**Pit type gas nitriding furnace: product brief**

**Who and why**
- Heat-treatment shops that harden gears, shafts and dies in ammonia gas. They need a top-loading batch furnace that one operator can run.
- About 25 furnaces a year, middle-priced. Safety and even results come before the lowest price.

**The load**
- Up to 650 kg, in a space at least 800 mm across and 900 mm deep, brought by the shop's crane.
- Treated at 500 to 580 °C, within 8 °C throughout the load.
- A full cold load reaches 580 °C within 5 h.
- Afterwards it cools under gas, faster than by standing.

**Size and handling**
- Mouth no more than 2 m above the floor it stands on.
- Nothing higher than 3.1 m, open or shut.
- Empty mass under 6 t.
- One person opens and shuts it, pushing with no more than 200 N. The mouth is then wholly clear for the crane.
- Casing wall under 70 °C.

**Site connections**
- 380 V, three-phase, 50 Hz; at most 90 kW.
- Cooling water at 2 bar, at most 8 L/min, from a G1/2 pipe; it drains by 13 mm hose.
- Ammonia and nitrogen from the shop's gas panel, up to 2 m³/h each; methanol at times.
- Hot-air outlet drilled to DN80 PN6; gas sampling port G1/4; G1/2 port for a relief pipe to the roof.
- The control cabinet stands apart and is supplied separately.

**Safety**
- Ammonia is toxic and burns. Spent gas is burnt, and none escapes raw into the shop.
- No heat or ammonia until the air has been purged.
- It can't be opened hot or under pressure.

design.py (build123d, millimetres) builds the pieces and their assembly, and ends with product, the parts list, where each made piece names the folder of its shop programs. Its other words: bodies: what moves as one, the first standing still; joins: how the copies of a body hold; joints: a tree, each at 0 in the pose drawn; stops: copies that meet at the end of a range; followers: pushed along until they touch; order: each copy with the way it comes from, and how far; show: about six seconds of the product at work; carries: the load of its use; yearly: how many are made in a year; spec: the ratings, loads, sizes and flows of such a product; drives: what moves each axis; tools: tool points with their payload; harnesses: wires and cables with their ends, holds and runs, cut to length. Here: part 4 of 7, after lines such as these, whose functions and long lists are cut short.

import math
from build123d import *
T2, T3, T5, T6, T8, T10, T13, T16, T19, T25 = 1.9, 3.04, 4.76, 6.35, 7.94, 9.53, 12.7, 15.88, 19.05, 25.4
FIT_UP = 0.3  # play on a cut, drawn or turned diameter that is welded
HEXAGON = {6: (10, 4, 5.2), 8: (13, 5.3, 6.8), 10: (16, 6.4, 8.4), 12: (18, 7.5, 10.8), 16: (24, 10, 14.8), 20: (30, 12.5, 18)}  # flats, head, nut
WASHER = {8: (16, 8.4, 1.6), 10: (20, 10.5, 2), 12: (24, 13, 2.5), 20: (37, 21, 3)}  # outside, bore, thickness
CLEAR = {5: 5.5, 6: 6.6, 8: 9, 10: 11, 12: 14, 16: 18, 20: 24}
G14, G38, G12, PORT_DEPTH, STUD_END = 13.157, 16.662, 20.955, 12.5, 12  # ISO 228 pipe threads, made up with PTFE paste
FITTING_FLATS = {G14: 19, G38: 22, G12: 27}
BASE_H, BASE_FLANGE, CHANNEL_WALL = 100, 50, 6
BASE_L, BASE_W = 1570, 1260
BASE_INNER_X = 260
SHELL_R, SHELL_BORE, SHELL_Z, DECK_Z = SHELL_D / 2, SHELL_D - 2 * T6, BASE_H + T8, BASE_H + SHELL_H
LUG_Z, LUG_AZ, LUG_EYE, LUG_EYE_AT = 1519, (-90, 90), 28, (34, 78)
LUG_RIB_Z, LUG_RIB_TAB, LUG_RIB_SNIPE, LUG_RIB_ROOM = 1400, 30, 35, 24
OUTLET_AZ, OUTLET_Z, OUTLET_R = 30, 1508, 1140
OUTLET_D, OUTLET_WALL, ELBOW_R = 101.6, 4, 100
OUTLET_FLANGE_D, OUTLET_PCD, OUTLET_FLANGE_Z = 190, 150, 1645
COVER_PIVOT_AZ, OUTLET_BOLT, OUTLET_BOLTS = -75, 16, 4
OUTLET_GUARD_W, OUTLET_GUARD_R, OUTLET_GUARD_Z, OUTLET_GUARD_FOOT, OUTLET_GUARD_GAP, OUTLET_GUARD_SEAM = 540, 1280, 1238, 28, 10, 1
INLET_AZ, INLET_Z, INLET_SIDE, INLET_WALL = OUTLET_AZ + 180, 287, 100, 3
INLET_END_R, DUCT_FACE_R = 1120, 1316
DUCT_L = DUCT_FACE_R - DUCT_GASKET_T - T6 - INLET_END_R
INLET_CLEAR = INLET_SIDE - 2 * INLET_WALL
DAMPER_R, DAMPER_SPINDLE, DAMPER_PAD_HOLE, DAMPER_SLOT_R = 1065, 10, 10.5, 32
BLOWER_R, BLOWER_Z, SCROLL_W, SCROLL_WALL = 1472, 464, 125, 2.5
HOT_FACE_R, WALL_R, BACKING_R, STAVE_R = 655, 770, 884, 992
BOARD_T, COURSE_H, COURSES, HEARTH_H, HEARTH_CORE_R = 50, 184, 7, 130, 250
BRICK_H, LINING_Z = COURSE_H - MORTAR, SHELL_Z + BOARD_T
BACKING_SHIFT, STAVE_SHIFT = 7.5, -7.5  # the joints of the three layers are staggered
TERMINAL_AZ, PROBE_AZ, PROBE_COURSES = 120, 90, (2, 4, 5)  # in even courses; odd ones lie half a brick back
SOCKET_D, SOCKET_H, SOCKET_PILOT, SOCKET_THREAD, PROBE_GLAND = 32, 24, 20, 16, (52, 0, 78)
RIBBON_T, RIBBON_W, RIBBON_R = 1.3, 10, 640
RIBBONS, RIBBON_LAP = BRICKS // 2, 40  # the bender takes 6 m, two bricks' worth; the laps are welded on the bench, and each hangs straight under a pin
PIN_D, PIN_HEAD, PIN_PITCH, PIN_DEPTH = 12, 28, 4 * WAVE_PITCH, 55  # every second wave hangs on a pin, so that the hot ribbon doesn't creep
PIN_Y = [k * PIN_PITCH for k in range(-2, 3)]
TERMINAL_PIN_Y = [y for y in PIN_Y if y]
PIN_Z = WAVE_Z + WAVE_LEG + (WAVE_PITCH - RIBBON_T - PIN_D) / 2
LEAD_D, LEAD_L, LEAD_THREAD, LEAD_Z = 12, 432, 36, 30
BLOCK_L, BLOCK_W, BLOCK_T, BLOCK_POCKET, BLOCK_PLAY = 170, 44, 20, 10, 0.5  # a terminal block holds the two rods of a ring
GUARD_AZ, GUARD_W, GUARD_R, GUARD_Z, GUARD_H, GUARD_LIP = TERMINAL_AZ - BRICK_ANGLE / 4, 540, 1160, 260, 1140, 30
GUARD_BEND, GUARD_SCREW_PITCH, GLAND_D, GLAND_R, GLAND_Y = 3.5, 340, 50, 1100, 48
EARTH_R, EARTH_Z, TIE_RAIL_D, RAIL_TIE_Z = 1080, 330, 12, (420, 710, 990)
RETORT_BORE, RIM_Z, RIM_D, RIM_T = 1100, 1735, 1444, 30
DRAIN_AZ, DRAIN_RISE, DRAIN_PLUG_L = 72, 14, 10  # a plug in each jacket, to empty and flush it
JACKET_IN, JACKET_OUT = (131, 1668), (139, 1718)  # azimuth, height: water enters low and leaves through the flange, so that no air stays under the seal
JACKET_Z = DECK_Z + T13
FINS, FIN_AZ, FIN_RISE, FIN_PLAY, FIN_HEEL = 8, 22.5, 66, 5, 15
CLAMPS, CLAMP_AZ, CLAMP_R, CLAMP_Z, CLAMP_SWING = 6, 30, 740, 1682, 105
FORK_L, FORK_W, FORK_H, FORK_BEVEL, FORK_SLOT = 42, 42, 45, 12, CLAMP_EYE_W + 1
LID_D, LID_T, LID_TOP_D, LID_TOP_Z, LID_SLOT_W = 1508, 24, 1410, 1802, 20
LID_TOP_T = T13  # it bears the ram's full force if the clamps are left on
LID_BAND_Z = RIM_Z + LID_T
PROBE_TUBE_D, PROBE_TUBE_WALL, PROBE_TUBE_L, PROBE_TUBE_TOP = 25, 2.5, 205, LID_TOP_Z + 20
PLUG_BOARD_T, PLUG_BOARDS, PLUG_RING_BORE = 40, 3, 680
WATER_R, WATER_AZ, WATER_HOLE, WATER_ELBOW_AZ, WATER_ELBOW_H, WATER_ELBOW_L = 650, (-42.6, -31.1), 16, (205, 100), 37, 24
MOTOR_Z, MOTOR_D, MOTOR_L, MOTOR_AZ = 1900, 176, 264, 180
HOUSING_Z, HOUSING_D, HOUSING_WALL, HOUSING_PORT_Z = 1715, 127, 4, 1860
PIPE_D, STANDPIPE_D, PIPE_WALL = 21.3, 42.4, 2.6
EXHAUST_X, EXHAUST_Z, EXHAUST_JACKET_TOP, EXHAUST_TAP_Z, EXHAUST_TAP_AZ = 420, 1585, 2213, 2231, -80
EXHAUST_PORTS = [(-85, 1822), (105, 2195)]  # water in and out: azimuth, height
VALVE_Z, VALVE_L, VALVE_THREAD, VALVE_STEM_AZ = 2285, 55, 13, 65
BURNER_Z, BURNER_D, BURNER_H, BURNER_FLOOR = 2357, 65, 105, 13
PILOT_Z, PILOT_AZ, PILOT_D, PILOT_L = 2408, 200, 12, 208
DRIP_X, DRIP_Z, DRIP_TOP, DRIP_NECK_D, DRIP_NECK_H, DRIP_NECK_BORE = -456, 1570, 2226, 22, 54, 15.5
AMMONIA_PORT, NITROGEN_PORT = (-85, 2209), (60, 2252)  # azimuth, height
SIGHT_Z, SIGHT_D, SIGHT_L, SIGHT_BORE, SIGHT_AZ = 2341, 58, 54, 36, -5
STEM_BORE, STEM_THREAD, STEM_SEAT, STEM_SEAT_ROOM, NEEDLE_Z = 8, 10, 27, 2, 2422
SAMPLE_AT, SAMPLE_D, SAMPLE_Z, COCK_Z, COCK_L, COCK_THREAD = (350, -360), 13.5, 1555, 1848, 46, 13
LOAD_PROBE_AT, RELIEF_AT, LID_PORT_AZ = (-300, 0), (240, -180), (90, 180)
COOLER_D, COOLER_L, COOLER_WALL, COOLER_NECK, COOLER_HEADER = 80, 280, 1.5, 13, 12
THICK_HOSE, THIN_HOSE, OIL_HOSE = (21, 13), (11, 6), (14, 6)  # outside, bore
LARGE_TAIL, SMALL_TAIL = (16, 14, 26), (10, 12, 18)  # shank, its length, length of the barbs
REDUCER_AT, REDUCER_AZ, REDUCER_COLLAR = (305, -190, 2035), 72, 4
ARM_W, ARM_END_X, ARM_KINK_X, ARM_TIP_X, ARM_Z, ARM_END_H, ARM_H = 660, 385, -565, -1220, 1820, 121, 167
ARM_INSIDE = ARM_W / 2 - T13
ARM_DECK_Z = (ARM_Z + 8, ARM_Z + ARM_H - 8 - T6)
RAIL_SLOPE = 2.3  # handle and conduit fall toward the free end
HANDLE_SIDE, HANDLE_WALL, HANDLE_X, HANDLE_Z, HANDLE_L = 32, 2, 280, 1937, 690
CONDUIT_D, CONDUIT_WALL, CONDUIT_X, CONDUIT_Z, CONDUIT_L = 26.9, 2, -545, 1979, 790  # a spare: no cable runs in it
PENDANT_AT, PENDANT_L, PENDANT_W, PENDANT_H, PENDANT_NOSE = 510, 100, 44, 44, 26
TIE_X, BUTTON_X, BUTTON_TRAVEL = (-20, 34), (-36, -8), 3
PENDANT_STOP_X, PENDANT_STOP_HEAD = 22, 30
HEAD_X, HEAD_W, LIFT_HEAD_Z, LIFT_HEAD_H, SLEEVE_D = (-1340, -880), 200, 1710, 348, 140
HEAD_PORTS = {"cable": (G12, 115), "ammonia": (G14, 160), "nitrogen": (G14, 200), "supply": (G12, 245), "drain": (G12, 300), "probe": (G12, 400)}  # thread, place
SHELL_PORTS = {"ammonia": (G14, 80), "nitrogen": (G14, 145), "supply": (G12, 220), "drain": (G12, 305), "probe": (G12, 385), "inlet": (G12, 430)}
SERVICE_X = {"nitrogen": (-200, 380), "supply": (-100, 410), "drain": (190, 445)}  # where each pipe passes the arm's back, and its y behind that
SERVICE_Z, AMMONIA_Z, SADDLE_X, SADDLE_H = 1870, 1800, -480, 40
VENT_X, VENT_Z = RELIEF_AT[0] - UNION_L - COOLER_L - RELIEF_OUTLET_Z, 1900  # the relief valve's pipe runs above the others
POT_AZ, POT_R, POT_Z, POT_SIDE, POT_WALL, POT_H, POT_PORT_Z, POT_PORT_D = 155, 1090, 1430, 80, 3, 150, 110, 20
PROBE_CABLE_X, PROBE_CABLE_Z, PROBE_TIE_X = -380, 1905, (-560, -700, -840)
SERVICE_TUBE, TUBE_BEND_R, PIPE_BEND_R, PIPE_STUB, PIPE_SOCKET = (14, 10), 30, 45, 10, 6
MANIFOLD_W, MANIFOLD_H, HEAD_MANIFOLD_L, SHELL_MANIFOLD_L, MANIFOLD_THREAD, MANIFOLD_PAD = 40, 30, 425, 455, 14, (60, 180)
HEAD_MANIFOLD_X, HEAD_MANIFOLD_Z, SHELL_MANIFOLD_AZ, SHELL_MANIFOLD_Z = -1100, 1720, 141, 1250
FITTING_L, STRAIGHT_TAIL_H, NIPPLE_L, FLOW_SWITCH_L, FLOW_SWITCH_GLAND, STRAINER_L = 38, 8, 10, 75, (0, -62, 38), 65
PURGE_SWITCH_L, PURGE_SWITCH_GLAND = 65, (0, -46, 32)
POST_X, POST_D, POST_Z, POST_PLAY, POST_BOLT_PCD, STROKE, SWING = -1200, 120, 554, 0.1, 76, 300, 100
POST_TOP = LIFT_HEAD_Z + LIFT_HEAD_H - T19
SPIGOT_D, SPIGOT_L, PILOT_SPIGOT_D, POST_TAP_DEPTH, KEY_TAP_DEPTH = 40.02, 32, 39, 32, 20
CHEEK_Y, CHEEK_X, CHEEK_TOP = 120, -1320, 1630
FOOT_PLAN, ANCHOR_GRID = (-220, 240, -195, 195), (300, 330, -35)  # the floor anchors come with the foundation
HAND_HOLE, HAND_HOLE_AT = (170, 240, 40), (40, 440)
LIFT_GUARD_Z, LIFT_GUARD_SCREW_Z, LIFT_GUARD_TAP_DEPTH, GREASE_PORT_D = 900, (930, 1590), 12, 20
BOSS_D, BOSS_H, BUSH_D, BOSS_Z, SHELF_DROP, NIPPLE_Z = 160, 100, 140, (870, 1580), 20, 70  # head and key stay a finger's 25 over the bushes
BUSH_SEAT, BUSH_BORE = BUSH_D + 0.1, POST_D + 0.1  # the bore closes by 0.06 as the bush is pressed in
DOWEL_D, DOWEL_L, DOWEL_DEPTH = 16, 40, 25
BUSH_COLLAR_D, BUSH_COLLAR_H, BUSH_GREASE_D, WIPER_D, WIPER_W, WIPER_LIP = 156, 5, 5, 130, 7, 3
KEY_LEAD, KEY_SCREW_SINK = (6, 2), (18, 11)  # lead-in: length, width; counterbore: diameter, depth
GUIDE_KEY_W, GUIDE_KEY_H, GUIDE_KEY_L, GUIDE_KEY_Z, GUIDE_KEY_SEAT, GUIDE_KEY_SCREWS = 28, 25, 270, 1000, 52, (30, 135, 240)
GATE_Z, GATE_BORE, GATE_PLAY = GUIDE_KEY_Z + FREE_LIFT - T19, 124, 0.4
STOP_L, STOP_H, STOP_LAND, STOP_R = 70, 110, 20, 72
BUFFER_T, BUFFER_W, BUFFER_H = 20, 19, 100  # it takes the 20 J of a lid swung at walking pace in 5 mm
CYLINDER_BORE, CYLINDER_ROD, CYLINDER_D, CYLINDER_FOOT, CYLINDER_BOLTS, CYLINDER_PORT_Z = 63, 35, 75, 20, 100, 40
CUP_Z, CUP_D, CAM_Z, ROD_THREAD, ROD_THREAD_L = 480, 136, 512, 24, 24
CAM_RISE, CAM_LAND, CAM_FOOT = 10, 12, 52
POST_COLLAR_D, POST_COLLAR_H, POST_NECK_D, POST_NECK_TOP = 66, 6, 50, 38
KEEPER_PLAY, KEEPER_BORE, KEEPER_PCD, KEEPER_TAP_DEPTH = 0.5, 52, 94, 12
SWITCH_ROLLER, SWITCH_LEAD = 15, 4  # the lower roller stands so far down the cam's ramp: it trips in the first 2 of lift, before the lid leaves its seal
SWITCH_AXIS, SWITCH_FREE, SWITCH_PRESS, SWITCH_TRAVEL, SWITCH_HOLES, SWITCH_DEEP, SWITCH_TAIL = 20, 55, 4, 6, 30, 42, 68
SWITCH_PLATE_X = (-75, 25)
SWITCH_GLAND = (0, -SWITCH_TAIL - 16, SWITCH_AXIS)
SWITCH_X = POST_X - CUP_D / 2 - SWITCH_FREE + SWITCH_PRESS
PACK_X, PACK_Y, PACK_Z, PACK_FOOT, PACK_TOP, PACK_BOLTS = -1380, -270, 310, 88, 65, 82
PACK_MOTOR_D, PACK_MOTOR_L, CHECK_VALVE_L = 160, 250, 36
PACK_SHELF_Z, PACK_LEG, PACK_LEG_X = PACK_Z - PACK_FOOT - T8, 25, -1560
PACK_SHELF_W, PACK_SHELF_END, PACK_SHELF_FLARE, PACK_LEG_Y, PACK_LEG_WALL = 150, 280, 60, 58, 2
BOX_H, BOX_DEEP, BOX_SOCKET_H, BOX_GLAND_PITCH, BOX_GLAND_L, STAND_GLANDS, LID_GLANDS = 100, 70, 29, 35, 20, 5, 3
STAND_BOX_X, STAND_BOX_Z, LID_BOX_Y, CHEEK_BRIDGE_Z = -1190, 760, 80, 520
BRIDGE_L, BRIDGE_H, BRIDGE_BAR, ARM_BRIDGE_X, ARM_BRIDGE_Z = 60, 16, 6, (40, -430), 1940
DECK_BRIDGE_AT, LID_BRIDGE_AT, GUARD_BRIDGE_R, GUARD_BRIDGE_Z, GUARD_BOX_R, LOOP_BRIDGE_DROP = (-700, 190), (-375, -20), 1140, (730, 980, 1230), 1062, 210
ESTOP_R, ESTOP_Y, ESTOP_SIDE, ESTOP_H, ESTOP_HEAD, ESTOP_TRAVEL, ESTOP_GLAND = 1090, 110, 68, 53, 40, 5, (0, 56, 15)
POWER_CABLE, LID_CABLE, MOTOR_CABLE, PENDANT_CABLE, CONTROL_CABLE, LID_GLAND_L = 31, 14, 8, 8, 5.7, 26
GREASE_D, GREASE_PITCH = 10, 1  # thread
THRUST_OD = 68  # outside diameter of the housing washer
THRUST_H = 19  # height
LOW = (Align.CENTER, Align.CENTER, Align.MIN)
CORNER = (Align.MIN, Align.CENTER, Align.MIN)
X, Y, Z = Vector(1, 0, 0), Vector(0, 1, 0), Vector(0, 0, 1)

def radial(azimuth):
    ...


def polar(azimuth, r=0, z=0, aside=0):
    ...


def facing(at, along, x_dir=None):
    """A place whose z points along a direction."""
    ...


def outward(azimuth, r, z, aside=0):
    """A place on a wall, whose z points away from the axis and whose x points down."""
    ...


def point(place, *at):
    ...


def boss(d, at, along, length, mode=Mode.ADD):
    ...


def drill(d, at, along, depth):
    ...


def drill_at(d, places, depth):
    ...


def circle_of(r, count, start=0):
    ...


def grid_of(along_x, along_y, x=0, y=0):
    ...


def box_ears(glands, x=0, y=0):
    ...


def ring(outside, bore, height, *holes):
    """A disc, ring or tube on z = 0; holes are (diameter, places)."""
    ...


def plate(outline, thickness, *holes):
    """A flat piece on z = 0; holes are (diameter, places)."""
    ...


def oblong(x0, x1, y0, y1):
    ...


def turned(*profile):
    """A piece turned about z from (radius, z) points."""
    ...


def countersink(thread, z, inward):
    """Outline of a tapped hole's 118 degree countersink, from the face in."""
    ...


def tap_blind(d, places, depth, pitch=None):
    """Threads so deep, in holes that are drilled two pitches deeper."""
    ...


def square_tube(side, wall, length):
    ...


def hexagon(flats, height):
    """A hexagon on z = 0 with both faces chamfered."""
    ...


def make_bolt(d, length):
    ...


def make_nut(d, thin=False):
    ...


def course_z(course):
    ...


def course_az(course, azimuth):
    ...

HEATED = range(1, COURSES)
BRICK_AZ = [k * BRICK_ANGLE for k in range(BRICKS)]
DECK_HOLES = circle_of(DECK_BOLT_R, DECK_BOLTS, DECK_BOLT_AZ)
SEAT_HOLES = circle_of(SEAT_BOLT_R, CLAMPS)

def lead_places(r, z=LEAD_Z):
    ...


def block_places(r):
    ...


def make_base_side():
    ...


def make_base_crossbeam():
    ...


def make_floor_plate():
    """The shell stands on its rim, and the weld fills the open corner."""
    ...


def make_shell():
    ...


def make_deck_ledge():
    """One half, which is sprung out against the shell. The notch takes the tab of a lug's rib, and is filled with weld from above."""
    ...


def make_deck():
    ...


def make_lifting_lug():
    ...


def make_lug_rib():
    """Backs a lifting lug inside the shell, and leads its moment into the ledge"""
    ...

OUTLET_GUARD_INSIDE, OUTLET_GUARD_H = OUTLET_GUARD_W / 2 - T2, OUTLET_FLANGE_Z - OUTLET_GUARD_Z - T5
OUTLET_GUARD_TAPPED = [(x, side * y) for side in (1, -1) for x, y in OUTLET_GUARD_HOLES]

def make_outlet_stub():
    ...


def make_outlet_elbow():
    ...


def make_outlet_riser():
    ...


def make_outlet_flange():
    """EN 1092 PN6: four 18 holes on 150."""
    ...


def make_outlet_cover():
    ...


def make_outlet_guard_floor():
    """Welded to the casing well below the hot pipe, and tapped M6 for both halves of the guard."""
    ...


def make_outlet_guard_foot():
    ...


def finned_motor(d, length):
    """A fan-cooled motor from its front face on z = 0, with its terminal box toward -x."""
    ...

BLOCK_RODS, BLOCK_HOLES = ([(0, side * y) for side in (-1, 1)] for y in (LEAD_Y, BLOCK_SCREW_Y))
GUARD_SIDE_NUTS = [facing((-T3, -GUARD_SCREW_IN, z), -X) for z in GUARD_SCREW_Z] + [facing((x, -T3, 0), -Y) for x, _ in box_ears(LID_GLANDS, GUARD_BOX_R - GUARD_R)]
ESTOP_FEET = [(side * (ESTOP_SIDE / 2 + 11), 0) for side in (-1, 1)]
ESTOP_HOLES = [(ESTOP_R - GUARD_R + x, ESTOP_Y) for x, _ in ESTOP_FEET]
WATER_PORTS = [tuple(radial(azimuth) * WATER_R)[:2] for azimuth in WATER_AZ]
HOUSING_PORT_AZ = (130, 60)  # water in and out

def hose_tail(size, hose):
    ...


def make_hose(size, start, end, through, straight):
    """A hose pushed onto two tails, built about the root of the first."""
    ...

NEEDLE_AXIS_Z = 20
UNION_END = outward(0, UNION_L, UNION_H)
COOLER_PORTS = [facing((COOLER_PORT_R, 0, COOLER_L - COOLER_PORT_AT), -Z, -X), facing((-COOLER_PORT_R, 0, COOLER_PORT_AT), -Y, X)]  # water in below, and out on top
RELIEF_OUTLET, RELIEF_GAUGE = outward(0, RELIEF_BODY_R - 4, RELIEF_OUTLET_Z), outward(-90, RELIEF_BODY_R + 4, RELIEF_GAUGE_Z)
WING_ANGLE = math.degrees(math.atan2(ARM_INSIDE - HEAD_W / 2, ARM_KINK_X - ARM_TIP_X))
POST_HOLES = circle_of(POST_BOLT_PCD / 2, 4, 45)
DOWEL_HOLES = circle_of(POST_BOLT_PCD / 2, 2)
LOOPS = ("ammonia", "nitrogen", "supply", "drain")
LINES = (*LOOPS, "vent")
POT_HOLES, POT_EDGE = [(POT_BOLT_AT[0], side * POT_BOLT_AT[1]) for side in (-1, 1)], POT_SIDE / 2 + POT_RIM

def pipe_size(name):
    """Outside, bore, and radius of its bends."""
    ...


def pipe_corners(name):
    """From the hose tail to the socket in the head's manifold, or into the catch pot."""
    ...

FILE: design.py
def make_pipe_saddle():
    """Welded to the arm's back at x = 0; three pipes lie in its upper edge."""
    seats = [(pipe_size(name)[0] + FIT_UP, [(y - ARM_W / 2, 0)]) for name, (_, y) in SERVICE_X.items()]
    reach = SERVICE_X["drain"][1] - ARM_W / 2 + SADDLE_H / 2
    return plate([(0, -SADDLE_H), (reach, -SADDLE_H / 2), (reach, 0), (0, 0)], T6, *seats)


def make_head_manifold():
    """Welded on at x = 0: the pipes' sockets above, ISO 228 ports for the loops below, and tapped holes for two cable glands."""
    with BuildPart() as part:
        Box(HEAD_MANIFOLD_L, MANIFOLD_W, MANIFOLD_H, align=CORNER)
        for name, (size, x) in HEAD_PORTS.items():
            if name in LOOPS:
                outside, bore, _ = pipe_size(name)
                tap_blind(size, [(x, 0, 0)], MANIFOLD_THREAD)
                drill(round(bore), (x, 0, 0), Z, MANIFOLD_H)
                drill(outside + FIT_UP, (x, 0, MANIFOLD_H), -Z, PIPE_SOCKET)
            else:
                drill(size, (x, 0, 0), Z, MANIFOLD_H)
    return part.part


def make_shell_manifold():
    """Welded on at x = 0; its six ISO 228 ports are tapped through."""
    with BuildPart() as part:
        Box(SHELL_MANIFOLD_L, MANIFOLD_W, MANIFOLD_H, align=CORNER)
        for size, x in SHELL_PORTS.values():
            drill(size, (x, 0, 0), Z, MANIFOLD_H)
    return part.part


def make_manifold_pad():
    """Spreads the manifold's load over the shell."""
    return plate(oblong(*[side * size / 2 for size in MANIFOLD_PAD for side in (-1, 1)]), T10)


def stud_fitting(size, hexagon_h, bore, *more):
    """A hexagon on z = 0 with a male pipe thread under it."""
    with BuildPart() as part:
        add([hexagon(FITTING_FLATS[size], hexagon_h), *more])
        boss(size, (0, 0, 0), -Z, STUD_END)
        drill(bore, (0, 0, -STUD_END), Z, 2 * FLOW_SWITCH_L)
    return part.part


def make_hose_fitting(size, hose):
    """Swivel male end, crimped on the hose."""
    return stud_fitting(size, 9, min(hose[1], 8), ring(hose[0] + 4, 0, FITTING_L))


def make_straight_tail():
    return stud_fitting(G12, STRAIGHT_TAIL_H, 10, hose_tail((LARGE_TAIL[0], STRAIGHT_TAIL_H, LARGE_TAIL[2]), THICK_HOSE))


def make_water_nipple():
    return stud_fitting(G12, NIPPLE_L, 14, ring(G12, 0, NIPPLE_L + STUD_END))


def make_cable_gland(cable_d):
    return stud_fitting(G12, 5, cable_d, ring(21, 0, LID_GLAND_L), Pos(0, 0, 10) * hexagon(24, 12))


def make_probe_coupling():
    """The loop ends in its gland; its socket reaches through the manifold, for the cabinet's type K lead."""
    with BuildPart() as part:
        add(make_cable_gland(CONTROL_CABLE))
        boss(CONTROL_CABLE, (0, 0, 0), Z, LID_GLAND_L)
        boss(18, (0, 0, 0), -Z, MANIFOLD_H + 15)
        drill(14, (0, 0, -MANIFOLD_H - 15), Z, 12)
    return part.part


def make_strainer():
    """Male below, female above; the screen lies in the leg toward +x."""
    leg = facing((0, 0, 42), (1, 0, -0.6))
    with BuildPart() as part:
        add(stud_fitting(G12, STRAINER_L, 14, leg * ring(24, 0, 48), leg * Pos(0, 0, 48) * hexagon(22, 8)))
        drill(G12, (0, 0, STRAINER_L), -Z, VALVE_THREAD + 1)
    return part.part


def make_check_valve(size):
    """Male below, female above."""
    with BuildPart() as part:
        add(stud_fitting(size, CHECK_VALVE_L, 6))
        drill(size, (0, 0, CHECK_VALVE_L), -Z, PORT_DEPTH)
    return part.part


def make_flow_switch():
    """Rising water lifts its piston to the reed contact in the housing on its side."""
    with BuildPart() as part:
        add(stud_fitting(G12, FLOW_SWITCH_L, 12))
        with Locations((0, -27, FLOW_SWITCH_GLAND[2])):
            Box(22, 30, 44)
        boss(16, FLOW_SWITCH_GLAND, Y, 20)
        drill(G12, (0, 0, FLOW_SWITCH_L), -Z, VALVE_THREAD + 1)
    return part.part


def make_purge_switch():
    """The nitrogen pushes its sprung piston to the reed contact in the housing on its side."""
    with BuildPart() as part:
        add(stud_fitting(G14, PURGE_SWITCH_L, 6))
        with Locations((0, -19, PURGE_SWITCH_GLAND[2])):
            Box(18, 22, 40)
        boss(15, PURGE_SWITCH_GLAND, Y, 16)
        drill(G14, (0, 0, PURGE_SWITCH_L), -Z, PORT_DEPTH)
    return part.part


def make_stop_station():
    with BuildPart() as part:
        with BuildSketch():
            RectangleRounded(ESTOP_SIDE, ESTOP_SIDE, 5)
        extrude(amount=ESTOP_H)
        fillet(part.edges().group_by(Axis.Z)[-1], 2)
        add(plate(oblong(ESTOP_FEET[0][0] - 9, ESTOP_FEET[1][0] + 9, -12, 12), 3, (CLEAR[6], ESTOP_FEET)))
        boss(22, ESTOP_GLAND, -Y, 22)
        boss(29.5, (0, 0, ESTOP_H), Z, 11)
        drill(18.2, (0, 0, ESTOP_H - ESTOP_TRAVEL), Z, 20)
    return part.part


def make_stop_button():
    with BuildPart() as part:
        Cylinder(9, 20, align=LOW)
        boss(ESTOP_HEAD, (0, 0, 20), Z, 19)
        fillet(part.edges().sort_by(Axis.Z)[-1], 9)
    return part.part


# ---------------------------------------------------------------- lift

SHELF_PLAN = oblong(CHEEK_X - POST_X, -SHELL_R - POST_X, -CHEEK_Y, CHEEK_Y)
CYLINDER_HOLES = grid_of(CYLINDER_BOLTS, CYLINDER_BOLTS)
SWITCH_Z = (CAM_Z - CAM_LAND / 2 - SWITCH_LEAD, CAM_Z + STROKE)
CAM_SLOPE = 2 * CAM_RISE / (CAM_FOOT - CAM_LAND)
DOWN_PRESS = SWITCH_PRESS - SWITCH_LEAD * CAM_SLOPE + SWITCH_ROLLER / 2 * (math.hypot(1, CAM_SLOPE) - 1)
SWITCH_PLATE_HOLES = [(0, z + side * SWITCH_HOLES / 2) for z in SWITCH_Z for side in (-1, 1)]
STAND_BOX_HOLES = box_ears(STAND_GLANDS, STAND_BOX_X - POST_X, STAND_BOX_Z)
CHEEK_EDGE_HOLES = [(CHEEK_X - POST_X, z, T13 / 2) for z in LIFT_GUARD_SCREW_Z]
LIFT_GUARD_HOLES = [(side * (CHEEK_Y + T13 / 2), z) for side in (-1, 1) for z in LIFT_GUARD_SCREW_Z]
PISTON_Z, PISTON_L = 50, 50
CYLINDER_PORTS = [(-CYLINDER_D / 2 - 10, 0, z) for z in (CYLINDER_PORT_Z, PISTON_Z + PISTON_L + STROKE + 10)]  # oil, air
THRUST_Z = POST_Z - THRUST_H
CUP_FLOOR = POST_Z - SPIGOT_L - 5 - CUP_Z
KEEPER_Z, KEEPER_HOLES = POST_Z + POST_COLLAR_H + KEEPER_PLAY, circle_of(KEEPER_PCD / 2, 4, 45)


def make_stand_foot():
    return plate(oblong(*FOOT_PLAN), T19, (12, CYLINDER_HOLES), (CLEAR[16], grid_of(*ANCHOR_GRID)))


def make_stand_cheek():
    """x counts from the post, y from the floor."""
    shell = -math.sqrt(SHELL_R**2 - CHEEK_Y**2) - POST_X
    with BuildPart() as part:
        add(plate(oblong(CHEEK_X - POST_X, shell, T19, CHEEK_TOP), T13, (6, STAND_BOX_HOLES)))
        with BuildSketch():
            with Locations(HAND_HOLE_AT):
                RectangleRounded(*HAND_HOLE)
        extrude(amount=T13, mode=Mode.SUBTRACT)
        tap_blind(6, [facing(at, X) for at in CHEEK_EDGE_HOLES], LIFT_GUARD_TAP_DEPTH)
    return part.part


def make_lift_guard():
    """Shuts the back of the stand, where the key runs through its gate; a grease gun reaches the lower nipple through it."""
    with BuildPart() as part:
        with BuildSketch():
            with Locations((0, LIFT_GUARD_Z)):
                RectangleRounded(2 * (CHEEK_Y + T13), CHEEK_TOP - LIFT_GUARD_Z, 5, align=(Align.CENTER, Align.MIN))
            with Locations(*LIFT_GUARD_HOLES):
                Circle(CLEAR[6] / 2, mode=Mode.SUBTRACT)
            with Locations((0, BOSS_Z[0] + NIPPLE_Z)):
                Circle(GREASE_PORT_D / 2, mode=Mode.SUBTRACT)
        extrude(amount=T2)
    return part.part


def make_stand_shelf():
    return plate(SHELF_PLAN, T19, (BOSS_D + FIT_UP, [(0, 0)]))


def make_gate_plate():
    """The guide key runs in its slot, and comes out over it near the top of the lift; a lid that is lowered while swung aside stands on it."""
    with BuildPart() as part:
        add(plate(SHELF_PLAN, T19, (GATE_BORE, [(0, 0)])))
        with Locations((CHEEK_X - POST_X, 0, 0)):
            Box(POST_X - CHEEK_X, GUIDE_KEY_W + GATE_PLAY, T19, align=CORNER, mode=Mode.SUBTRACT)
    return part.part


def make_swing_stop():
    """Stands on the gate plate at y = 0; the buffer is bonded on its edge at x = 0."""
    return plate([(0, 0), (STOP_L, 0), (STOP_L, STOP_LAND), (STOP_LAND, STOP_H), (0, STOP_H)], T19)


def make_swing_buffer():
    return plate(oblong(-BUFFER_T / 2, BUFFER_T / 2, -BUFFER_W / 2, BUFFER_W / 2), BUFFER_H)


def make_post_boss():
    r, bore = BOSS_D / 2, BUSH_D / 2
    with BuildPart() as part:
        add(turned((bore, 0), (r - 1, 0), (r, 1), (r, BOSS_H - 1), (r - 1, BOSS_H), (bore + 1, BOSS_H), (bore, BOSS_H - 2)))
        drill(GREASE_D, (0, 0, NIPPLE_Z), -X, BOSS_D)
    return part.part


def make_post_bush():
    """With a grease groove, and a recess for the wiper in its collar."""
    bore, r, collar, wiper, top = BUSH_BORE / 2, BUSH_SEAT / 2, BUSH_COLLAR_D / 2, WIPER_D / 2, BOSS_H + BUSH_COLLAR_H
    with BuildPart() as part:
        add(turned((bore, 0), (r - 1, 0), (r, 3), (r, BOSS_H), (collar, BOSS_H), (collar, top), (wiper + 0.5, top), (wiper, top - 1), (wiper, top - WIPER_W),
                   (bore + 1, top - WIPER_W), (bore, top - WIPER_W - 3), (bore, NIPPLE_Z + 4), (bore + 1.5, NIPPLE_Z + 4), (bore + 1.5, NIPPLE_Z - 4), (bore, NIPPLE_Z - 4)))
        drill(BUSH_GREASE_D, (0, 0, NIPPLE_Z), -X, BUSH_D)
    return part.part


def make_post_wiper():
    lip, rim, top = (POST_D - POST_PLAY) / 2, WIPER_D / 2, WIPER_W + WIPER_LIP
    return turned((lip + 1.5, 0), (rim - 0.5, 0), (rim, 0.5), (rim, WIPER_W), (lip + 2.5, WIPER_W), (lip + 1, top), (lip, top), (lip + 1.5, WIPER_W - 2))


def make_post():
    """z = 0 is the shoulder that stands on the thrust bearing; the pilot under its seat runs in the cup, and the keepers lie in the neck above."""
    r, seat, pilot, top = (POST_D - POST_PLAY) / 2, SPIGOT_D / 2, (PILOT_SPIGOT_D - 0.2) / 2, POST_TOP - POST_Z
    neck = [(POST_COLLAR_D / 2, 0), (POST_COLLAR_D / 2, POST_COLLAR_H), (POST_NECK_D / 2, POST_COLLAR_H), (POST_NECK_D / 2, POST_NECK_TOP), (r - 2, POST_NECK_TOP), (r, POST_NECK_TOP + 5)]
    with BuildPart() as part:
        add(turned((0, -SPIGOT_L), (pilot - 1.5, -SPIGOT_L), (pilot, 3 - SPIGOT_L), (pilot, -12), (seat, -10), (seat, 0), *neck, (r, top - 5), (r - 2, top), (0, top)))
        tap_blind(16, [facing((*at, top), -Z) for at in POST_HOLES], POST_TAP_DEPTH)
        drill_at(DOWEL_D, [facing((*at, top), -Z) for at in DOWEL_HOLES], DOWEL_DEPTH)
        with BuildSketch(Plane(outward(180, GUIDE_KEY_SEAT, GUIDE_KEY_Z - POST_Z + GUIDE_KEY_L / 2))):
            SlotCenterToCenter(GUIDE_KEY_L, GUIDE_KEY_W)
        extrude(amount=r, mode=Mode.SUBTRACT)
        tap_blind(10, [facing((-GUIDE_KEY_SEAT, 0, GUIDE_KEY_Z - POST_Z + z), X) for z in GUIDE_KEY_SCREWS], KEY_TAP_DEPTH)
    return part.part


def make_guide_key():
    """Its lower end, at x = 0, is tapered to find the gate's slot."""
    half = [(0, GUIDE_KEY_W / 2 - KEY_LEAD[1]), (KEY_LEAD[0], GUIDE_KEY_W / 2), (GUIDE_KEY_L, GUIDE_KEY_W / 2)]
    with BuildPart() as part:
        add(plate([(x, -y) for x, y in half] + half[::-1], GUIDE_KEY_H))
        with Locations(*[(x, 0, GUIDE_KEY_H) for x in GUIDE_KEY_SCREWS]):
            CounterBoreHole(CLEAR[10] / 2, KEY_SCREW_SINK[0] / 2, KEY_SCREW_SINK[1])
    return part.part


def make_cylinder_barrel():
    top = PISTON_Z + PISTON_L + STROKE
    with BuildPart() as part:
        add(plate(oblong(-65, 65, -65, 65), CYLINDER_FOOT, (CLEAR[12], CYLINDER_HOLES)))
        Cylinder(CYLINDER_D / 2, top + 50, align=LOW)
        for x, y, z in CYLINDER_PORTS:
            boss(26, (x, y, z), X, -x)
            drill(G38, (x, y, z), X, PORT_DEPTH)
            drill(8, (x, y, z), X, -x)
        drill(CYLINDER_ROD + 10, (0, 0, top), Z, 16)
        drill(20, (0, 0, CYLINDER_PORT_Z - 5), Z, PISTON_Z)
        drill(CYLINDER_BORE, (0, 0, PISTON_Z), Z, PISTON_L + STROKE)
        drill(CYLINDER_ROD + 0.1, (0, 0, top), Z, 50)
    return part.part


def make_cylinder_rod():
    piston, r, shoulder = CYLINDER_BORE / 2 - 0.05, CYLINDER_ROD / 2, CUP_Z - T19
    return turned((0, PISTON_Z), (piston, PISTON_Z), (piston, PISTON_Z + PISTON_L), (r, PISTON_Z + PISTON_L), (r, shoulder), (ROD_THREAD / 2, shoulder),
                  (ROD_THREAD / 2, shoulder + ROD_THREAD_L), (0, shoulder + ROD_THREAD_L))


def make_thrust_cup():
    """Screwed on the rod; it seats the thrust bearing in grease, and its rim works the limit switches."""
    r, cam, seat, rod, pilot, race = CUP_D / 2, CAM_Z - CUP_Z, THRUST_Z - CUP_Z, ROD_THREAD / 2, PILOT_SPIGOT_D / 2, THRUST_OD / 2 + 0.5
    body, top = r - CAM_RISE, KEEPER_Z - CUP_Z
    with BuildPart() as part:
        add(turned(*countersink(ROD_THREAD, 0, 1)[::-1], (body, 0), (body, cam - CAM_FOOT / 2), (r, cam - CAM_LAND / 2), (r, cam + CAM_LAND / 2), (body, cam + CAM_FOOT / 2), (body, top),
                   (race + 1, top), (race, top - 1), (race, seat), (pilot + 1, seat), (pilot, seat - 1), (pilot, CUP_FLOOR), (rod, CUP_FLOOR)))
        tap_blind(6, [facing((*at, top), -Z) for at in KEEPER_HOLES], KEEPER_TAP_DEPTH)
    return part.part


def make_post_keeper():
    """Two close over the post's collar and tie the ram to it, so that the ram can't sink away under a lid that stands on the gate."""
    with BuildPart() as part:
        add(ring(CUP_D - 2 * CAM_RISE, KEEPER_BORE, T6, (CLEAR[6], KEEPER_HOLES)))
        split(bisect_by=Plane.YZ.offset(KEEPER_PLAY))
    return part.part


def make_switch_plate():
    return plate(oblong(*SWITCH_PLATE_X, T19, BOSS_Z[0] + SHELF_DROP), T8, (5, SWITCH_PLATE_HOLES))


def make_limit_switch():
    """EN 50041, 40 wide: its back on z = 0, the plunger toward +y."""
    with BuildPart() as part:
        with Locations((0, -SWITCH_TAIL, 0)):
            Box(40, SWITCH_TAIL + 26, SWITCH_DEEP, align=(Align.CENTER, Align.MIN, Align.MIN))
        fillet(part.edges().filter_by(Axis.Z), 2)
        boss(18, SWITCH_GLAND, Y, 16)
        drill_at(5.3, [(side * SWITCH_HOLES / 2, 0) for side in (-1, 1)], SWITCH_DEEP)
        drill(10.2, (0, 26, SWITCH_AXIS), -Y, 8 + SWITCH_TRAVEL)
    return part.part


def make_switch_plunger():
    with BuildPart() as part:
        boss(10, (0, 18, SWITCH_AXIS), Y, SWITCH_FREE - 27)
        with Locations((0, SWITCH_FREE - SWITCH_ROLLER / 2, SWITCH_AXIS)):
            Cylinder(SWITCH_ROLLER / 2, 4)
    return part.part


MOTOR_ON_PACK = facing((-40, 0, 0), -X, -Y)

PACK_HOLES = [(0, side * PACK_BOLTS / 2) for side in (-1, 1)]


def make_pack_shelf():
    cheek, end, half = -CHEEK_Y - T13 - PACK_Y, PACK_LEG_X - PACK_X - PACK_LEG / 2 - 5, PACK_SHELF_W / 2
    outline = [(end, -half), (PACK_SHELF_END, -half), (PACK_SHELF_END, cheek), (CHEEK_X - PACK_X, cheek), (CHEEK_X - PACK_X - PACK_SHELF_FLARE, half), (end, half)]
    return plate(outline, T8, (CLEAR[10], PACK_HOLES))


def make_pack_leg():
    return square_tube(PACK_LEG, PACK_LEG_WALL, PACK_SHELF_Z)


def make_power_pack():
    """Valve block with the pump inside the tank, toward +x; the motor is at -x."""
    with BuildPart() as part:
        with Locations((0, 0, -PACK_FOOT)):
            Box(80, 130, PACK_FOOT + PACK_TOP, align=LOW)
        boss(168, (40, 0, 0), X, 260)
        fillet(part.edges().sort_by(Axis.X)[-1], 18)
        boss(36, (240, 0, 70), Z, 40)  # filler and breather
        boss(30, (200, -70, 30), -Y, 20)  # oil level glass
        boss(18, (250, -40, -60), -Y, 34)  # drain plug
        boss(36, (0, 65, 10), Y, 60)  # lowering valve
        boss(22, (0, -65, 10), -Y, 35)  # relief valve
        with Locations(MOTOR_ON_PACK):
            add(finned_motor(PACK_MOTOR_D, PACK_MOTOR_L))
        drill(G38, (0, 0, PACK_TOP), -Z, PORT_DEPTH)
        drill_at(10, [(*at, -PACK_FOOT) for at in PACK_HOLES], 20)
    return part.part


def make_breather():
    """G3/8 male; the rod's side of the piston breathes through its sintered cap."""
    with BuildPart() as part:
        add(hexagon(22, 6))
        add(turned((0, -10), (G38 / 2, -10), (G38 / 2, 6), (7, 14), (0, 14)))
        drill(10, (0, 0, -10), Z, 21)
    return part.part


# ---------------------------------------------------------------- where the copies stand

UPRIGHT = Rot(90, 0, 0)  # a plate along x, thick toward -y
ACROSS = facing((0, 0, 0), X, Y)  # a plate along y, thick toward +x
FLIPPED = Rot(180, 0, 0)


def level(z):
    return Pos(0, 0, z)


def spots(places, z):
    return [Pos(*at, z) for at in places]


def copies(piece, places, then=Location()):
    return [place * then * piece for place in places]


def brick_kind(course, azimuth):
    if course == 0:
        return "inlet" if azimuth == INLET_AZ else "plain"
    if azimuth == PROBE_AZ and course in PROBE_COURSES:
        return "probe"
    return "terminal" if azimuth == TERMINAL_AZ else "plain"


def bricks_of(kind):
    return [(course, azimuth) for course in range(COURSES) for azimuth in BRICK_AZ if brick_kind(course, azimuth) == kind]


def laid(bricks, shift=0):
    return [polar(course_az(course, azimuth) + shift, 0, course_z(course)) for course, azimuth in bricks]


def stave_at(azimuth):
    return polar(azimuth + STAVE_SHIFT, 0, LINING_Z)


def duct_walls(across, turns):
    fall = (across - INLET_CLEAR) / 2
    return [DUCT * Rot(0, 0, turn) * facing((across / 2, 0, 0), (DUCT_L, 0, -fall), (-fall, 0, -DUCT_L)) for turn in turns]


def laid_hose(name):
    size, tail, run = (THICK_HOSE, LARGE_TAIL, THICK_HOSES[name]) if name in THICK_HOSES else (THIN_HOSE, SMALL_TAIL, THIN_HOSES[name])
    return run[0] * make_hose(size, *run, tail[2])


def wing_at(side):
    along = -radial(side * WING_ANGLE)
    return facing((ARM_KINK_X, side * ARM_INSIDE, ARM_Z + ARM_H / 2), radial(side * (90 + WING_ANGLE)), along)


HEATED_BRICKS = [(course, azimuth) for course in HEATED for azimuth in BRICK_AZ]
CUT_STAVES = {TERMINAL_AZ: "Terminal stave-1", PROBE_AZ: "Probe stave-1", INLET_AZ: "Inlet stave-1", OUTLET_AZ: "Outlet stave-1", LUG_AZ[0] % 360: "Lug stave-1"}
PLAIN_STAVES = [azimuth for azimuth in BRICK_AZ if azimuth not in CUT_STAVES]
PINS = [(brick, at * facing((HOT_FACE_R + PIN_DEPTH, y, PIN_Z), -X))
        for brick, at in zip(HEATED_BRICKS, laid(HEATED_BRICKS)) for y in (TERMINAL_PIN_Y if brick_kind(*brick) == "terminal" else PIN_Y)]
QUARTERS = (45, 135, 225, 315)
CABLE_LUG_T = 2.5  # between the two nuts of a terminal
BLOCK_R = SHELL_R + T13
BLOCK_FACE_R = BLOCK_R + BLOCK_T
BLOCK_SCREWS = [block * at for block in block_places(BLOCK_FACE_R) for at in spots(BLOCK_HOLES, 0)]
CABLE_LUG_R = BLOCK_FACE_R + HEXAGON[LEAD_D][2] + 2 * WASHER[LEAD_D][2]
LEAD_OUTS = [at * Rot(0, 0, 90 if k % 2 else -90) for k, at in enumerate(lead_places(RIBBON_R - RIBBON_W / 2))]
RINGS = [[at * polar(k * 360 / RIBBONS) for k in range(RIBBONS)] for at in laid(bricks_of("terminal"))]

OUTLET = polar(OUTLET_AZ, OUTLET_R, OUTLET_FLANGE_Z)
COVER_PIVOT = OUTLET * polar(COVER_PIVOT_AZ, OUTLET_PCD / 2)
OUTLET_GUARD = polar(OUTLET_AZ, OUTLET_GUARD_R, OUTLET_GUARD_Z)
OUTLET_GUARD_FEET, OUTLET_GUARD_WALLS, OUTLET_GUARD_TOPS = [
    [OUTLET_GUARD * level(z), OUTLET_GUARD * level(z + t) * FLIPPED] for z, t in ((0, T5), (T5 + OUTLET_GUARD_H / 2, 0), (T5 + OUTLET_GUARD_H, T2))]
OUTLET_GUARD_SCREWS = [OUTLET_GUARD * at for at in spots(OUTLET_GUARD_TAPPED, T5)]
DUCT = outward(INLET_AZ, INLET_END_R + DUCT_L, INLET_Z)
DAMPER = polar(OUTLET_AZ, -DAMPER_R, INLET_Z)
LEVER_Z = INLET_SIDE / 2 + T10
BLOWER = polar(OUTLET_AZ, -BLOWER_R)
BLOWER_SHAFT = BLOWER * facing((0, 0, BLOWER_Z), Y, X)
BLOWER_MOTOR = BLOWER_SHAFT * level(SCROLL_W / 2)
GUARD = polar(GUARD_AZ, GUARD_R, GUARD_Z + GUARD_H / 2)
GUARD_FACE, GUARD_SIDES = GUARD * Rot(0, 90, 0), [side * Pos(0, GUARD_W / 2, 0) for side in (GUARD * FLIPPED, GUARD)]
CLINCH_NUTS = [(f"Guard side-{k}", side * at) for k, side in enumerate(GUARD_SIDES, 1) for at in GUARD_SIDE_NUTS]  # the sheet that each sits in, and its place
CLINCH_NUTS += [("Guard top-1", GUARD * at * FLIPPED) for at in spots(ESTOP_HOLES, GUARD_H / 2)]
GLANDS = [polar(GUARD_AZ, GLAND_R, GUARD_Z, side * GLAND_Y) for side in (-1, 1)]
EARTHS = [polar(GUARD_AZ, EARTH_R, EARTH_Z, side * (GUARD_W / 2 - T3)) * Rot(90 * side, 0, 0) for side in (-1, 1)]

CLAMP_AZS = [CLAMP_AZ + k * 360 / CLAMPS for k in range(CLAMPS)]
FIN_AZS = [FIN_AZ + k * 360 / FINS for k in range(FINS)]
DRAIN_PLUGS = [outward(DRAIN_AZ, d / 2 - T6, z + DRAIN_RISE) for d, z in ((RIM_D, JACKET_Z), (LID_TOP_D, LID_BAND_Z))]
SWING_BOLTS = [polar(azimuth, CLAMP_R, CLAMP_Z) * Rot(0, CLAMP_SWING, 0) for azimuth in CLAMP_AZS]
PIVOTS = [polar(azimuth, CLAMP_R, CLAMP_Z) * facing((0, FORK_W / 2, 0), Y, -Z) for azimuth in CLAMP_AZS]
PLUG_BOARD_Z = LID_TOP_Z - LID_TOP_T - PLUG_BOARDS * PLUG_BOARD_T
LID_PORTS = spots([LOAD_PROBE_AT, RELIEF_AT], PROBE_TUBE_TOP)
LOAD_PROBE, RELIEF_ELBOW = (port * polar(azimuth, 0, SOCKET_H) for port, azimuth in zip(LID_PORTS, LID_PORT_AZ))
COOLER = RELIEF_ELBOW * UNION_END
COOLER_TAILS = [COOLER * port for port in COOLER_PORTS]
RELIEF = COOLER * polar(-90, 0, COOLER_L)
PRESSURE_SWITCH = RELIEF * RELIEF_GAUGE * polar(-90)
MOTOR = polar(MOTOR_AZ, 0, MOTOR_Z)

EXHAUST, DRIP, POST = Pos(EXHAUST_X, 0, 0), Pos(DRIP_X, 0, 0), Pos(POST_X, 0, 0)
VALVE = EXHAUST * polar(VALVE_STEM_AZ, 0, VALVE_Z)
COCK = Pos(*SAMPLE_AT) * polar(-90, 0, COCK_Z)
SIGHT = DRIP * outward(SIGHT_AZ, 0, SIGHT_Z)
WINDOWS = [SIGHT, SIGHT * FLIPPED]
NEEDLE = DRIP * polar(-60, 0, NEEDLE_Z)
NEEDLE_SPINDLE = NEEDLE * outward(0, 0, NEEDLE_AXIS_Z)
PRESSURE_TAP = EXHAUST * outward(EXHAUST_TAP_AZ, PIPE_D / 2 - PIPE_WALL - 1, EXHAUST_TAP_Z)
PILOT = EXHAUST * outward(PILOT_AZ, BURNER_D / 2 - 6, PILOT_Z)
ELBOWS = [Pos(*at) * polar(azimuth, 0, LID_TOP_Z + SOCKET_H) for at, azimuth in zip(WATER_PORTS, WATER_ELBOW_AZ)]
RETORT_TAILS = [outward(azimuth, RIM_D / 2 - T6, z) for azimuth, z in (JACKET_IN, JACKET_OUT)]
HOUSING_TAILS = [outward(azimuth, HOUSING_D / 2 - HOUSING_WALL, HOUSING_PORT_Z) for azimuth in HOUSING_PORT_AZ]
EXHAUST_TAILS = [EXHAUST * outward(azimuth, STANDPIPE_D / 2 - PIPE_WALL - 1, z) for azimuth, z in EXHAUST_PORTS]
FEED_TAILS = [DRIP * outward(AMMONIA_PORT[0], STANDPIPE_D / 2 - PIPE_WALL, AMMONIA_PORT[1]), DRIP * outward(NITROGEN_PORT[0], DRIP_NECK_BORE / 2, NITROGEN_PORT[1])]
PIPE_STARTS = {name: Pos(pipe_corners(name)[0]) for name in LINES}
PIPE_TAILS = {name: start * facing((0, PIPE_SOCKET, 0), -Y, Z) for name, start in PIPE_STARTS.items()}
HEAD_MANIFOLD, SHELL_MANIFOLD = polar(90, HEAD_W / 2, HEAD_MANIFOLD_Z, -HEAD_MANIFOLD_X), polar(SHELL_MANIFOLD_AZ, SHELL_R + T10, SHELL_MANIFOLD_Z)
UNDER_HEAD = {name: HEAD_MANIFOLD * Pos(x, 0, 0) * FLIPPED for name, (_, x) in HEAD_PORTS.items()}
UNDER_SHELL = {name: SHELL_MANIFOLD * Pos(x, 0, 0) * FLIPPED for name, (_, x) in SHELL_PORTS.items()}
OVER_SHELL = {name: SHELL_MANIFOLD * Pos(x, 0, MANIFOLD_H) for name, (_, x) in SHELL_PORTS.items()}
LOOP_ENDS = [ports[name] for name in LOOPS for ports in (UNDER_HEAD, UNDER_SHELL)]
WATER_VALVE = UNDER_SHELL["inlet"] * level(NIPPLE_L + VALVE_L / 2)
STRAIGHT_TAILS = [OVER_SHELL["inlet"], OVER_SHELL["supply"] * level(STRAINER_L)]
PROBE_GLANDS = [facing((PROBE_CABLE_X, ARM_W / 2, PROBE_CABLE_Z), Y), UNDER_HEAD["probe"]]
DRAIN_ELBOW = OVER_SHELL["drain"] * polar(-50, 0, FLOW_SWITCH_L)
POT = polar(POT_AZ, POT_R, POT_Z)
POT_PORTS = [POT * outward(-90, POT_SIDE / 2, POT_PORT_Z), POT * level(-T5) * FLIPPED]  # to the roof, to the drain trap
POT_BOLTS = [POT * at for at in spots(POT_HOLES, POT_H + T8 + T10)]

ON_LARGE, ON_SMALL, ON_ELBOW = level(LARGE_TAIL[1]), level(SMALL_TAIL[1]), outward(0, WATER_ELBOW_L, WATER_ELBOW_H)
REDUCER = facing(REDUCER_AT, radial(REDUCER_AZ), Z)
THICK_HOSES = {  # from, to, and the way between
    "Lid hose": (ELBOWS[0] * ON_ELBOW, REDUCER * FLIPPED, [(300, -492, 1876), (212, -465, 1912), (177, -410, 1963), (198, -340, 2008), (255, -274, 2031)]),
    "Link hose": (ELBOWS[1] * ON_ELBOW, EXHAUST_TAILS[0] * ON_LARGE, [(520, -230, 1838), (455, -150, 1820)]),
    "Drain hose": (EXHAUST_TAILS[1] * ON_LARGE, COOLER_TAILS[0] * ON_LARGE,
                   [(390, 136, 2186), (380, 203, 2151), (370, 236, 2095), (355, 239, 2033), (335, 215, 1965), (305, 130, 1885), (265, 10, 1848), (205, -105, 1840), (110, -172, 1845)]),
    "Inlet hose": (STRAIGHT_TAILS[0] * level(STRAIGHT_TAIL_H), RETORT_TAILS[0] * ON_LARGE, [point(polar(138, 1335, 1555)), point(polar(132.5, 1030, 1672))]),
    "Jacket hose": (RETORT_TAILS[1] * ON_LARGE * Rot(0, 0, 180), STRAIGHT_TAILS[1] * level(STRAIGHT_TAIL_H), [point(polar(140, 1000, 1702)), point(polar(141, 1185, 1560))]),
    "Vent hose": (RELIEF * RELIEF_OUTLET * ON_LARGE, PIPE_TAILS["vent"] * ON_LARGE * Rot(0, 0, 90), [(VENT_X - 35, 75, (point(RELIEF).Z + VENT_Z) / 2)]),
    "Cooler hose": (COOLER_TAILS[1] * ON_LARGE, PIPE_TAILS["drain"] * ON_LARGE, [(175, 20, 1935), (190, 160, 1882)]),
}
THIN_HOSES = {
    "Supply hose": (PIPE_TAILS["supply"] * ON_SMALL, HOUSING_TAILS[0] * ON_SMALL, []),
    "Fan hose": (REDUCER * level(REDUCER_COLLAR), HOUSING_TAILS[1] * ON_SMALL,
                 [(315, -70, 2032), (285, 25, 2032), (205, 90, 2032), (110, 130, 2010), (75, 152, 1945), (68, 125, 1876)]),
    "Ammonia hose": (FEED_TAILS[0] * ON_SMALL, PIPE_TAILS["ammonia"] * ON_SMALL,
                     [(-459, -110, 2178), (-480, -220, 2098), (-530, -340, 2012), (-645, -365, 1955), (-782, -320, 1907), (-936, -255, 1862), (-1065, -200, 1812)]),
    "Nitrogen hose": (FEED_TAILS[1] * ON_SMALL, PIPE_TAILS["nitrogen"] * ON_SMALL, [(-420, 100, 2208), (-404, 160, 2144), (-370, 190, 2060), (-280, 185, 1930), (-212, 225, 1875)]),
}

HANDLE = Pos(HANDLE_X, -(ARM_W + HANDLE_SIDE) / 2, HANDLE_Z) * Rot(0, RAIL_SLOPE, 0)
CONDUIT = Pos(CONDUIT_X, -(ARM_W + CONDUIT_D) / 2, CONDUIT_Z) * Rot(0, 90 + RAIL_SLOPE, 0)
PENDANT = HANDLE * Pos(PENDANT_AT, 0, HANDLE_SIDE / 2)
BUTTONS = [PENDANT * facing((x, PENDANT_W / 2 - 10, PENDANT_H / 2), Y) for x in (*BUTTON_X, PENDANT_STOP_X)]

GUIDE_KEY = POST * facing((-GUIDE_KEY_SEAT, 0, GUIDE_KEY_Z), -X, Z)
SWING_STOPS = [POST * polar(180 + turn, STOP_R, GATE_Z + T19) * facing((-side * T19 / 2, side * (GUIDE_KEY_W / 2 + BUFFER_T), 0), X * side, Y * side) for turn, side in ((0, -1), (SWING, 1))]
LIFT_GUARD = facing((CHEEK_X, 0, 0), -X, -Y)
SWITCHES = [facing((SWITCH_X, SWITCH_AXIS, z), -Y, -Z) for z in SWITCH_Z]
PACK = Pos(PACK_X, PACK_Y, PACK_Z)
BURST_VALVE, BREATHER = (POST * level(T19) * facing(at, -X) for at in CYLINDER_PORTS)
OIL_PORTS = [PACK * level(PACK_TOP), BURST_VALVE * level(CHECK_VALVE_L)]

STAND_BOX = facing((STAND_BOX_X, -CHEEK_Y - T13, STAND_BOX_Z), -Y, -X)
LID_BOX = facing((ARM_KINK_X + T13, LID_BOX_Y, ARM_Z + ARM_H / 2), X, -Z)
GUARD_BOXES = [polar(GUARD_AZ) * facing((GUARD_BOX_R, side * GUARD_W / 2, GUARD_Z + GUARD_H / 2), Y * side, X * side) for side in (1, -1)]
ESTOP = polar(GUARD_AZ, ESTOP_R, GUARD_Z + GUARD_H + T5, ESTOP_Y)
BOX_SCREWS = [box * at for box in (STAND_BOX, LID_BOX, *GUARD_BOXES) for at in spots(box_ears(STAND_GLANDS if box is STAND_BOX else LID_GLANDS), 3)]
BOX_SCREWS += [ESTOP * at for at in spots(ESTOP_FEET, 3)]
BRIDGES = [facing((PACK_X + 60, PACK_Y - 55, PACK_SHELF_Z), -Z, X), facing((POST_X + 150, -CHEEK_Y - T13, CHEEK_BRIDGE_Z), -Y, Z),
           *[facing((x, ARM_INSIDE, ARM_BRIDGE_Z), -Y, -X) for x in ARM_BRIDGE_X], facing((*DECK_BRIDGE_AT, ARM_DECK_Z[1] + T6), Z, -X),
           *[polar(GUARD_AZ) * facing((GUARD_BRIDGE_R, side * GUARD_W / 2, z), Y * side, -Z) for side, count in ((1, 3), (-1, 2)) for z in GUARD_BRIDGE_Z[:count]],
           GUARD_BOXES[0] * facing((-BOX_GLAND_PITCH, LOOP_BRIDGE_DROP, 0), Z, -Y), facing((*LID_BRIDGE_AT, LID_TOP_Z), Z, Y)]

if __name__ == "__main__":
    assembly = Compound(children=[
        *copies(make_base_side(), [polar(turn, 0, 0, BASE_W / 2) for turn in (0, 180)]),  # Base side
        *copies(make_base_crossbeam(), [polar(turn, 0, 0, -x) for turn in (90, 270) for x in (BASE_L / 2, BASE_INNER_X)]),  # Base crossbeam
        level(BASE_H) * make_floor_plate(),  # Floor plate-1
        level(SHELL_Z) * make_shell(),  # Shell-1
        *copies(make_lifting_lug(), [polar(azimuth, SHELL_R, LUG_Z, T19 / 2) for azimuth in LUG_AZ], UPRIGHT),  # Lifting lug
        *copies(make_lug_rib(), [polar(azimuth, SHELL_BORE / 2, LUG_RIB_Z, T10 / 2) for azimuth in LUG_AZ], UPRIGHT),  # Lug rib
        *copies(make_deck_ledge(), [polar(azimuth, 0, DECK_Z - 2 * T13) for azimuth in LUG_AZ]),  # Deck ledge
        level(DECK_Z - T13) * make_deck(),  # Deck-1
        *copies(make_bolt(12, 25), spots(DECK_HOLES, DECK_Z) + spots(SEAT_HOLES, JACKET_Z)),  # Deck bolt

        outward(OUTLET_AZ, math.ceil(STAVE_R), OUTLET_Z) * make_outlet_stub(),  # Outlet stub-1
        polar(OUTLET_AZ, OUTLET_R - ELBOW_R, OUTLET_Z) * make_outlet_elbow(),  # Outlet elbow-1
        polar(OUTLET_AZ, OUTLET_R, OUTLET_Z + ELBOW_R) * make_outlet_riser(),  # Outlet riser-1
        OUTLET * make_outlet_flange(),  # Outlet flange-1
        OUTLET * level(T13) * make_outlet_cover(),  # Outlet cover-1
        COVER_PIVOT * level(T13 + T3) * ring(30, 17, 0.5),  # Wave washer-1
        COVER_PIVOT * level(T13 + T3 + 0.6) * make_bolt(16, 35),  # Cover bolt-1
        *copies(make_nut(OUTLET_BOLT, thin=True), [COVER_PIVOT * FLIPPED * level(z) for z in (0, OUTLET_BOLT / 2)]),  # Cover nut
        OUTLET_GUARD * level(-T8) * make_outlet_guard_floor(),  # Outlet guard floor-1
        *copies(make_outlet_guard_foot(), OUTLET_GUARD_FEET),  # Outlet guard foot
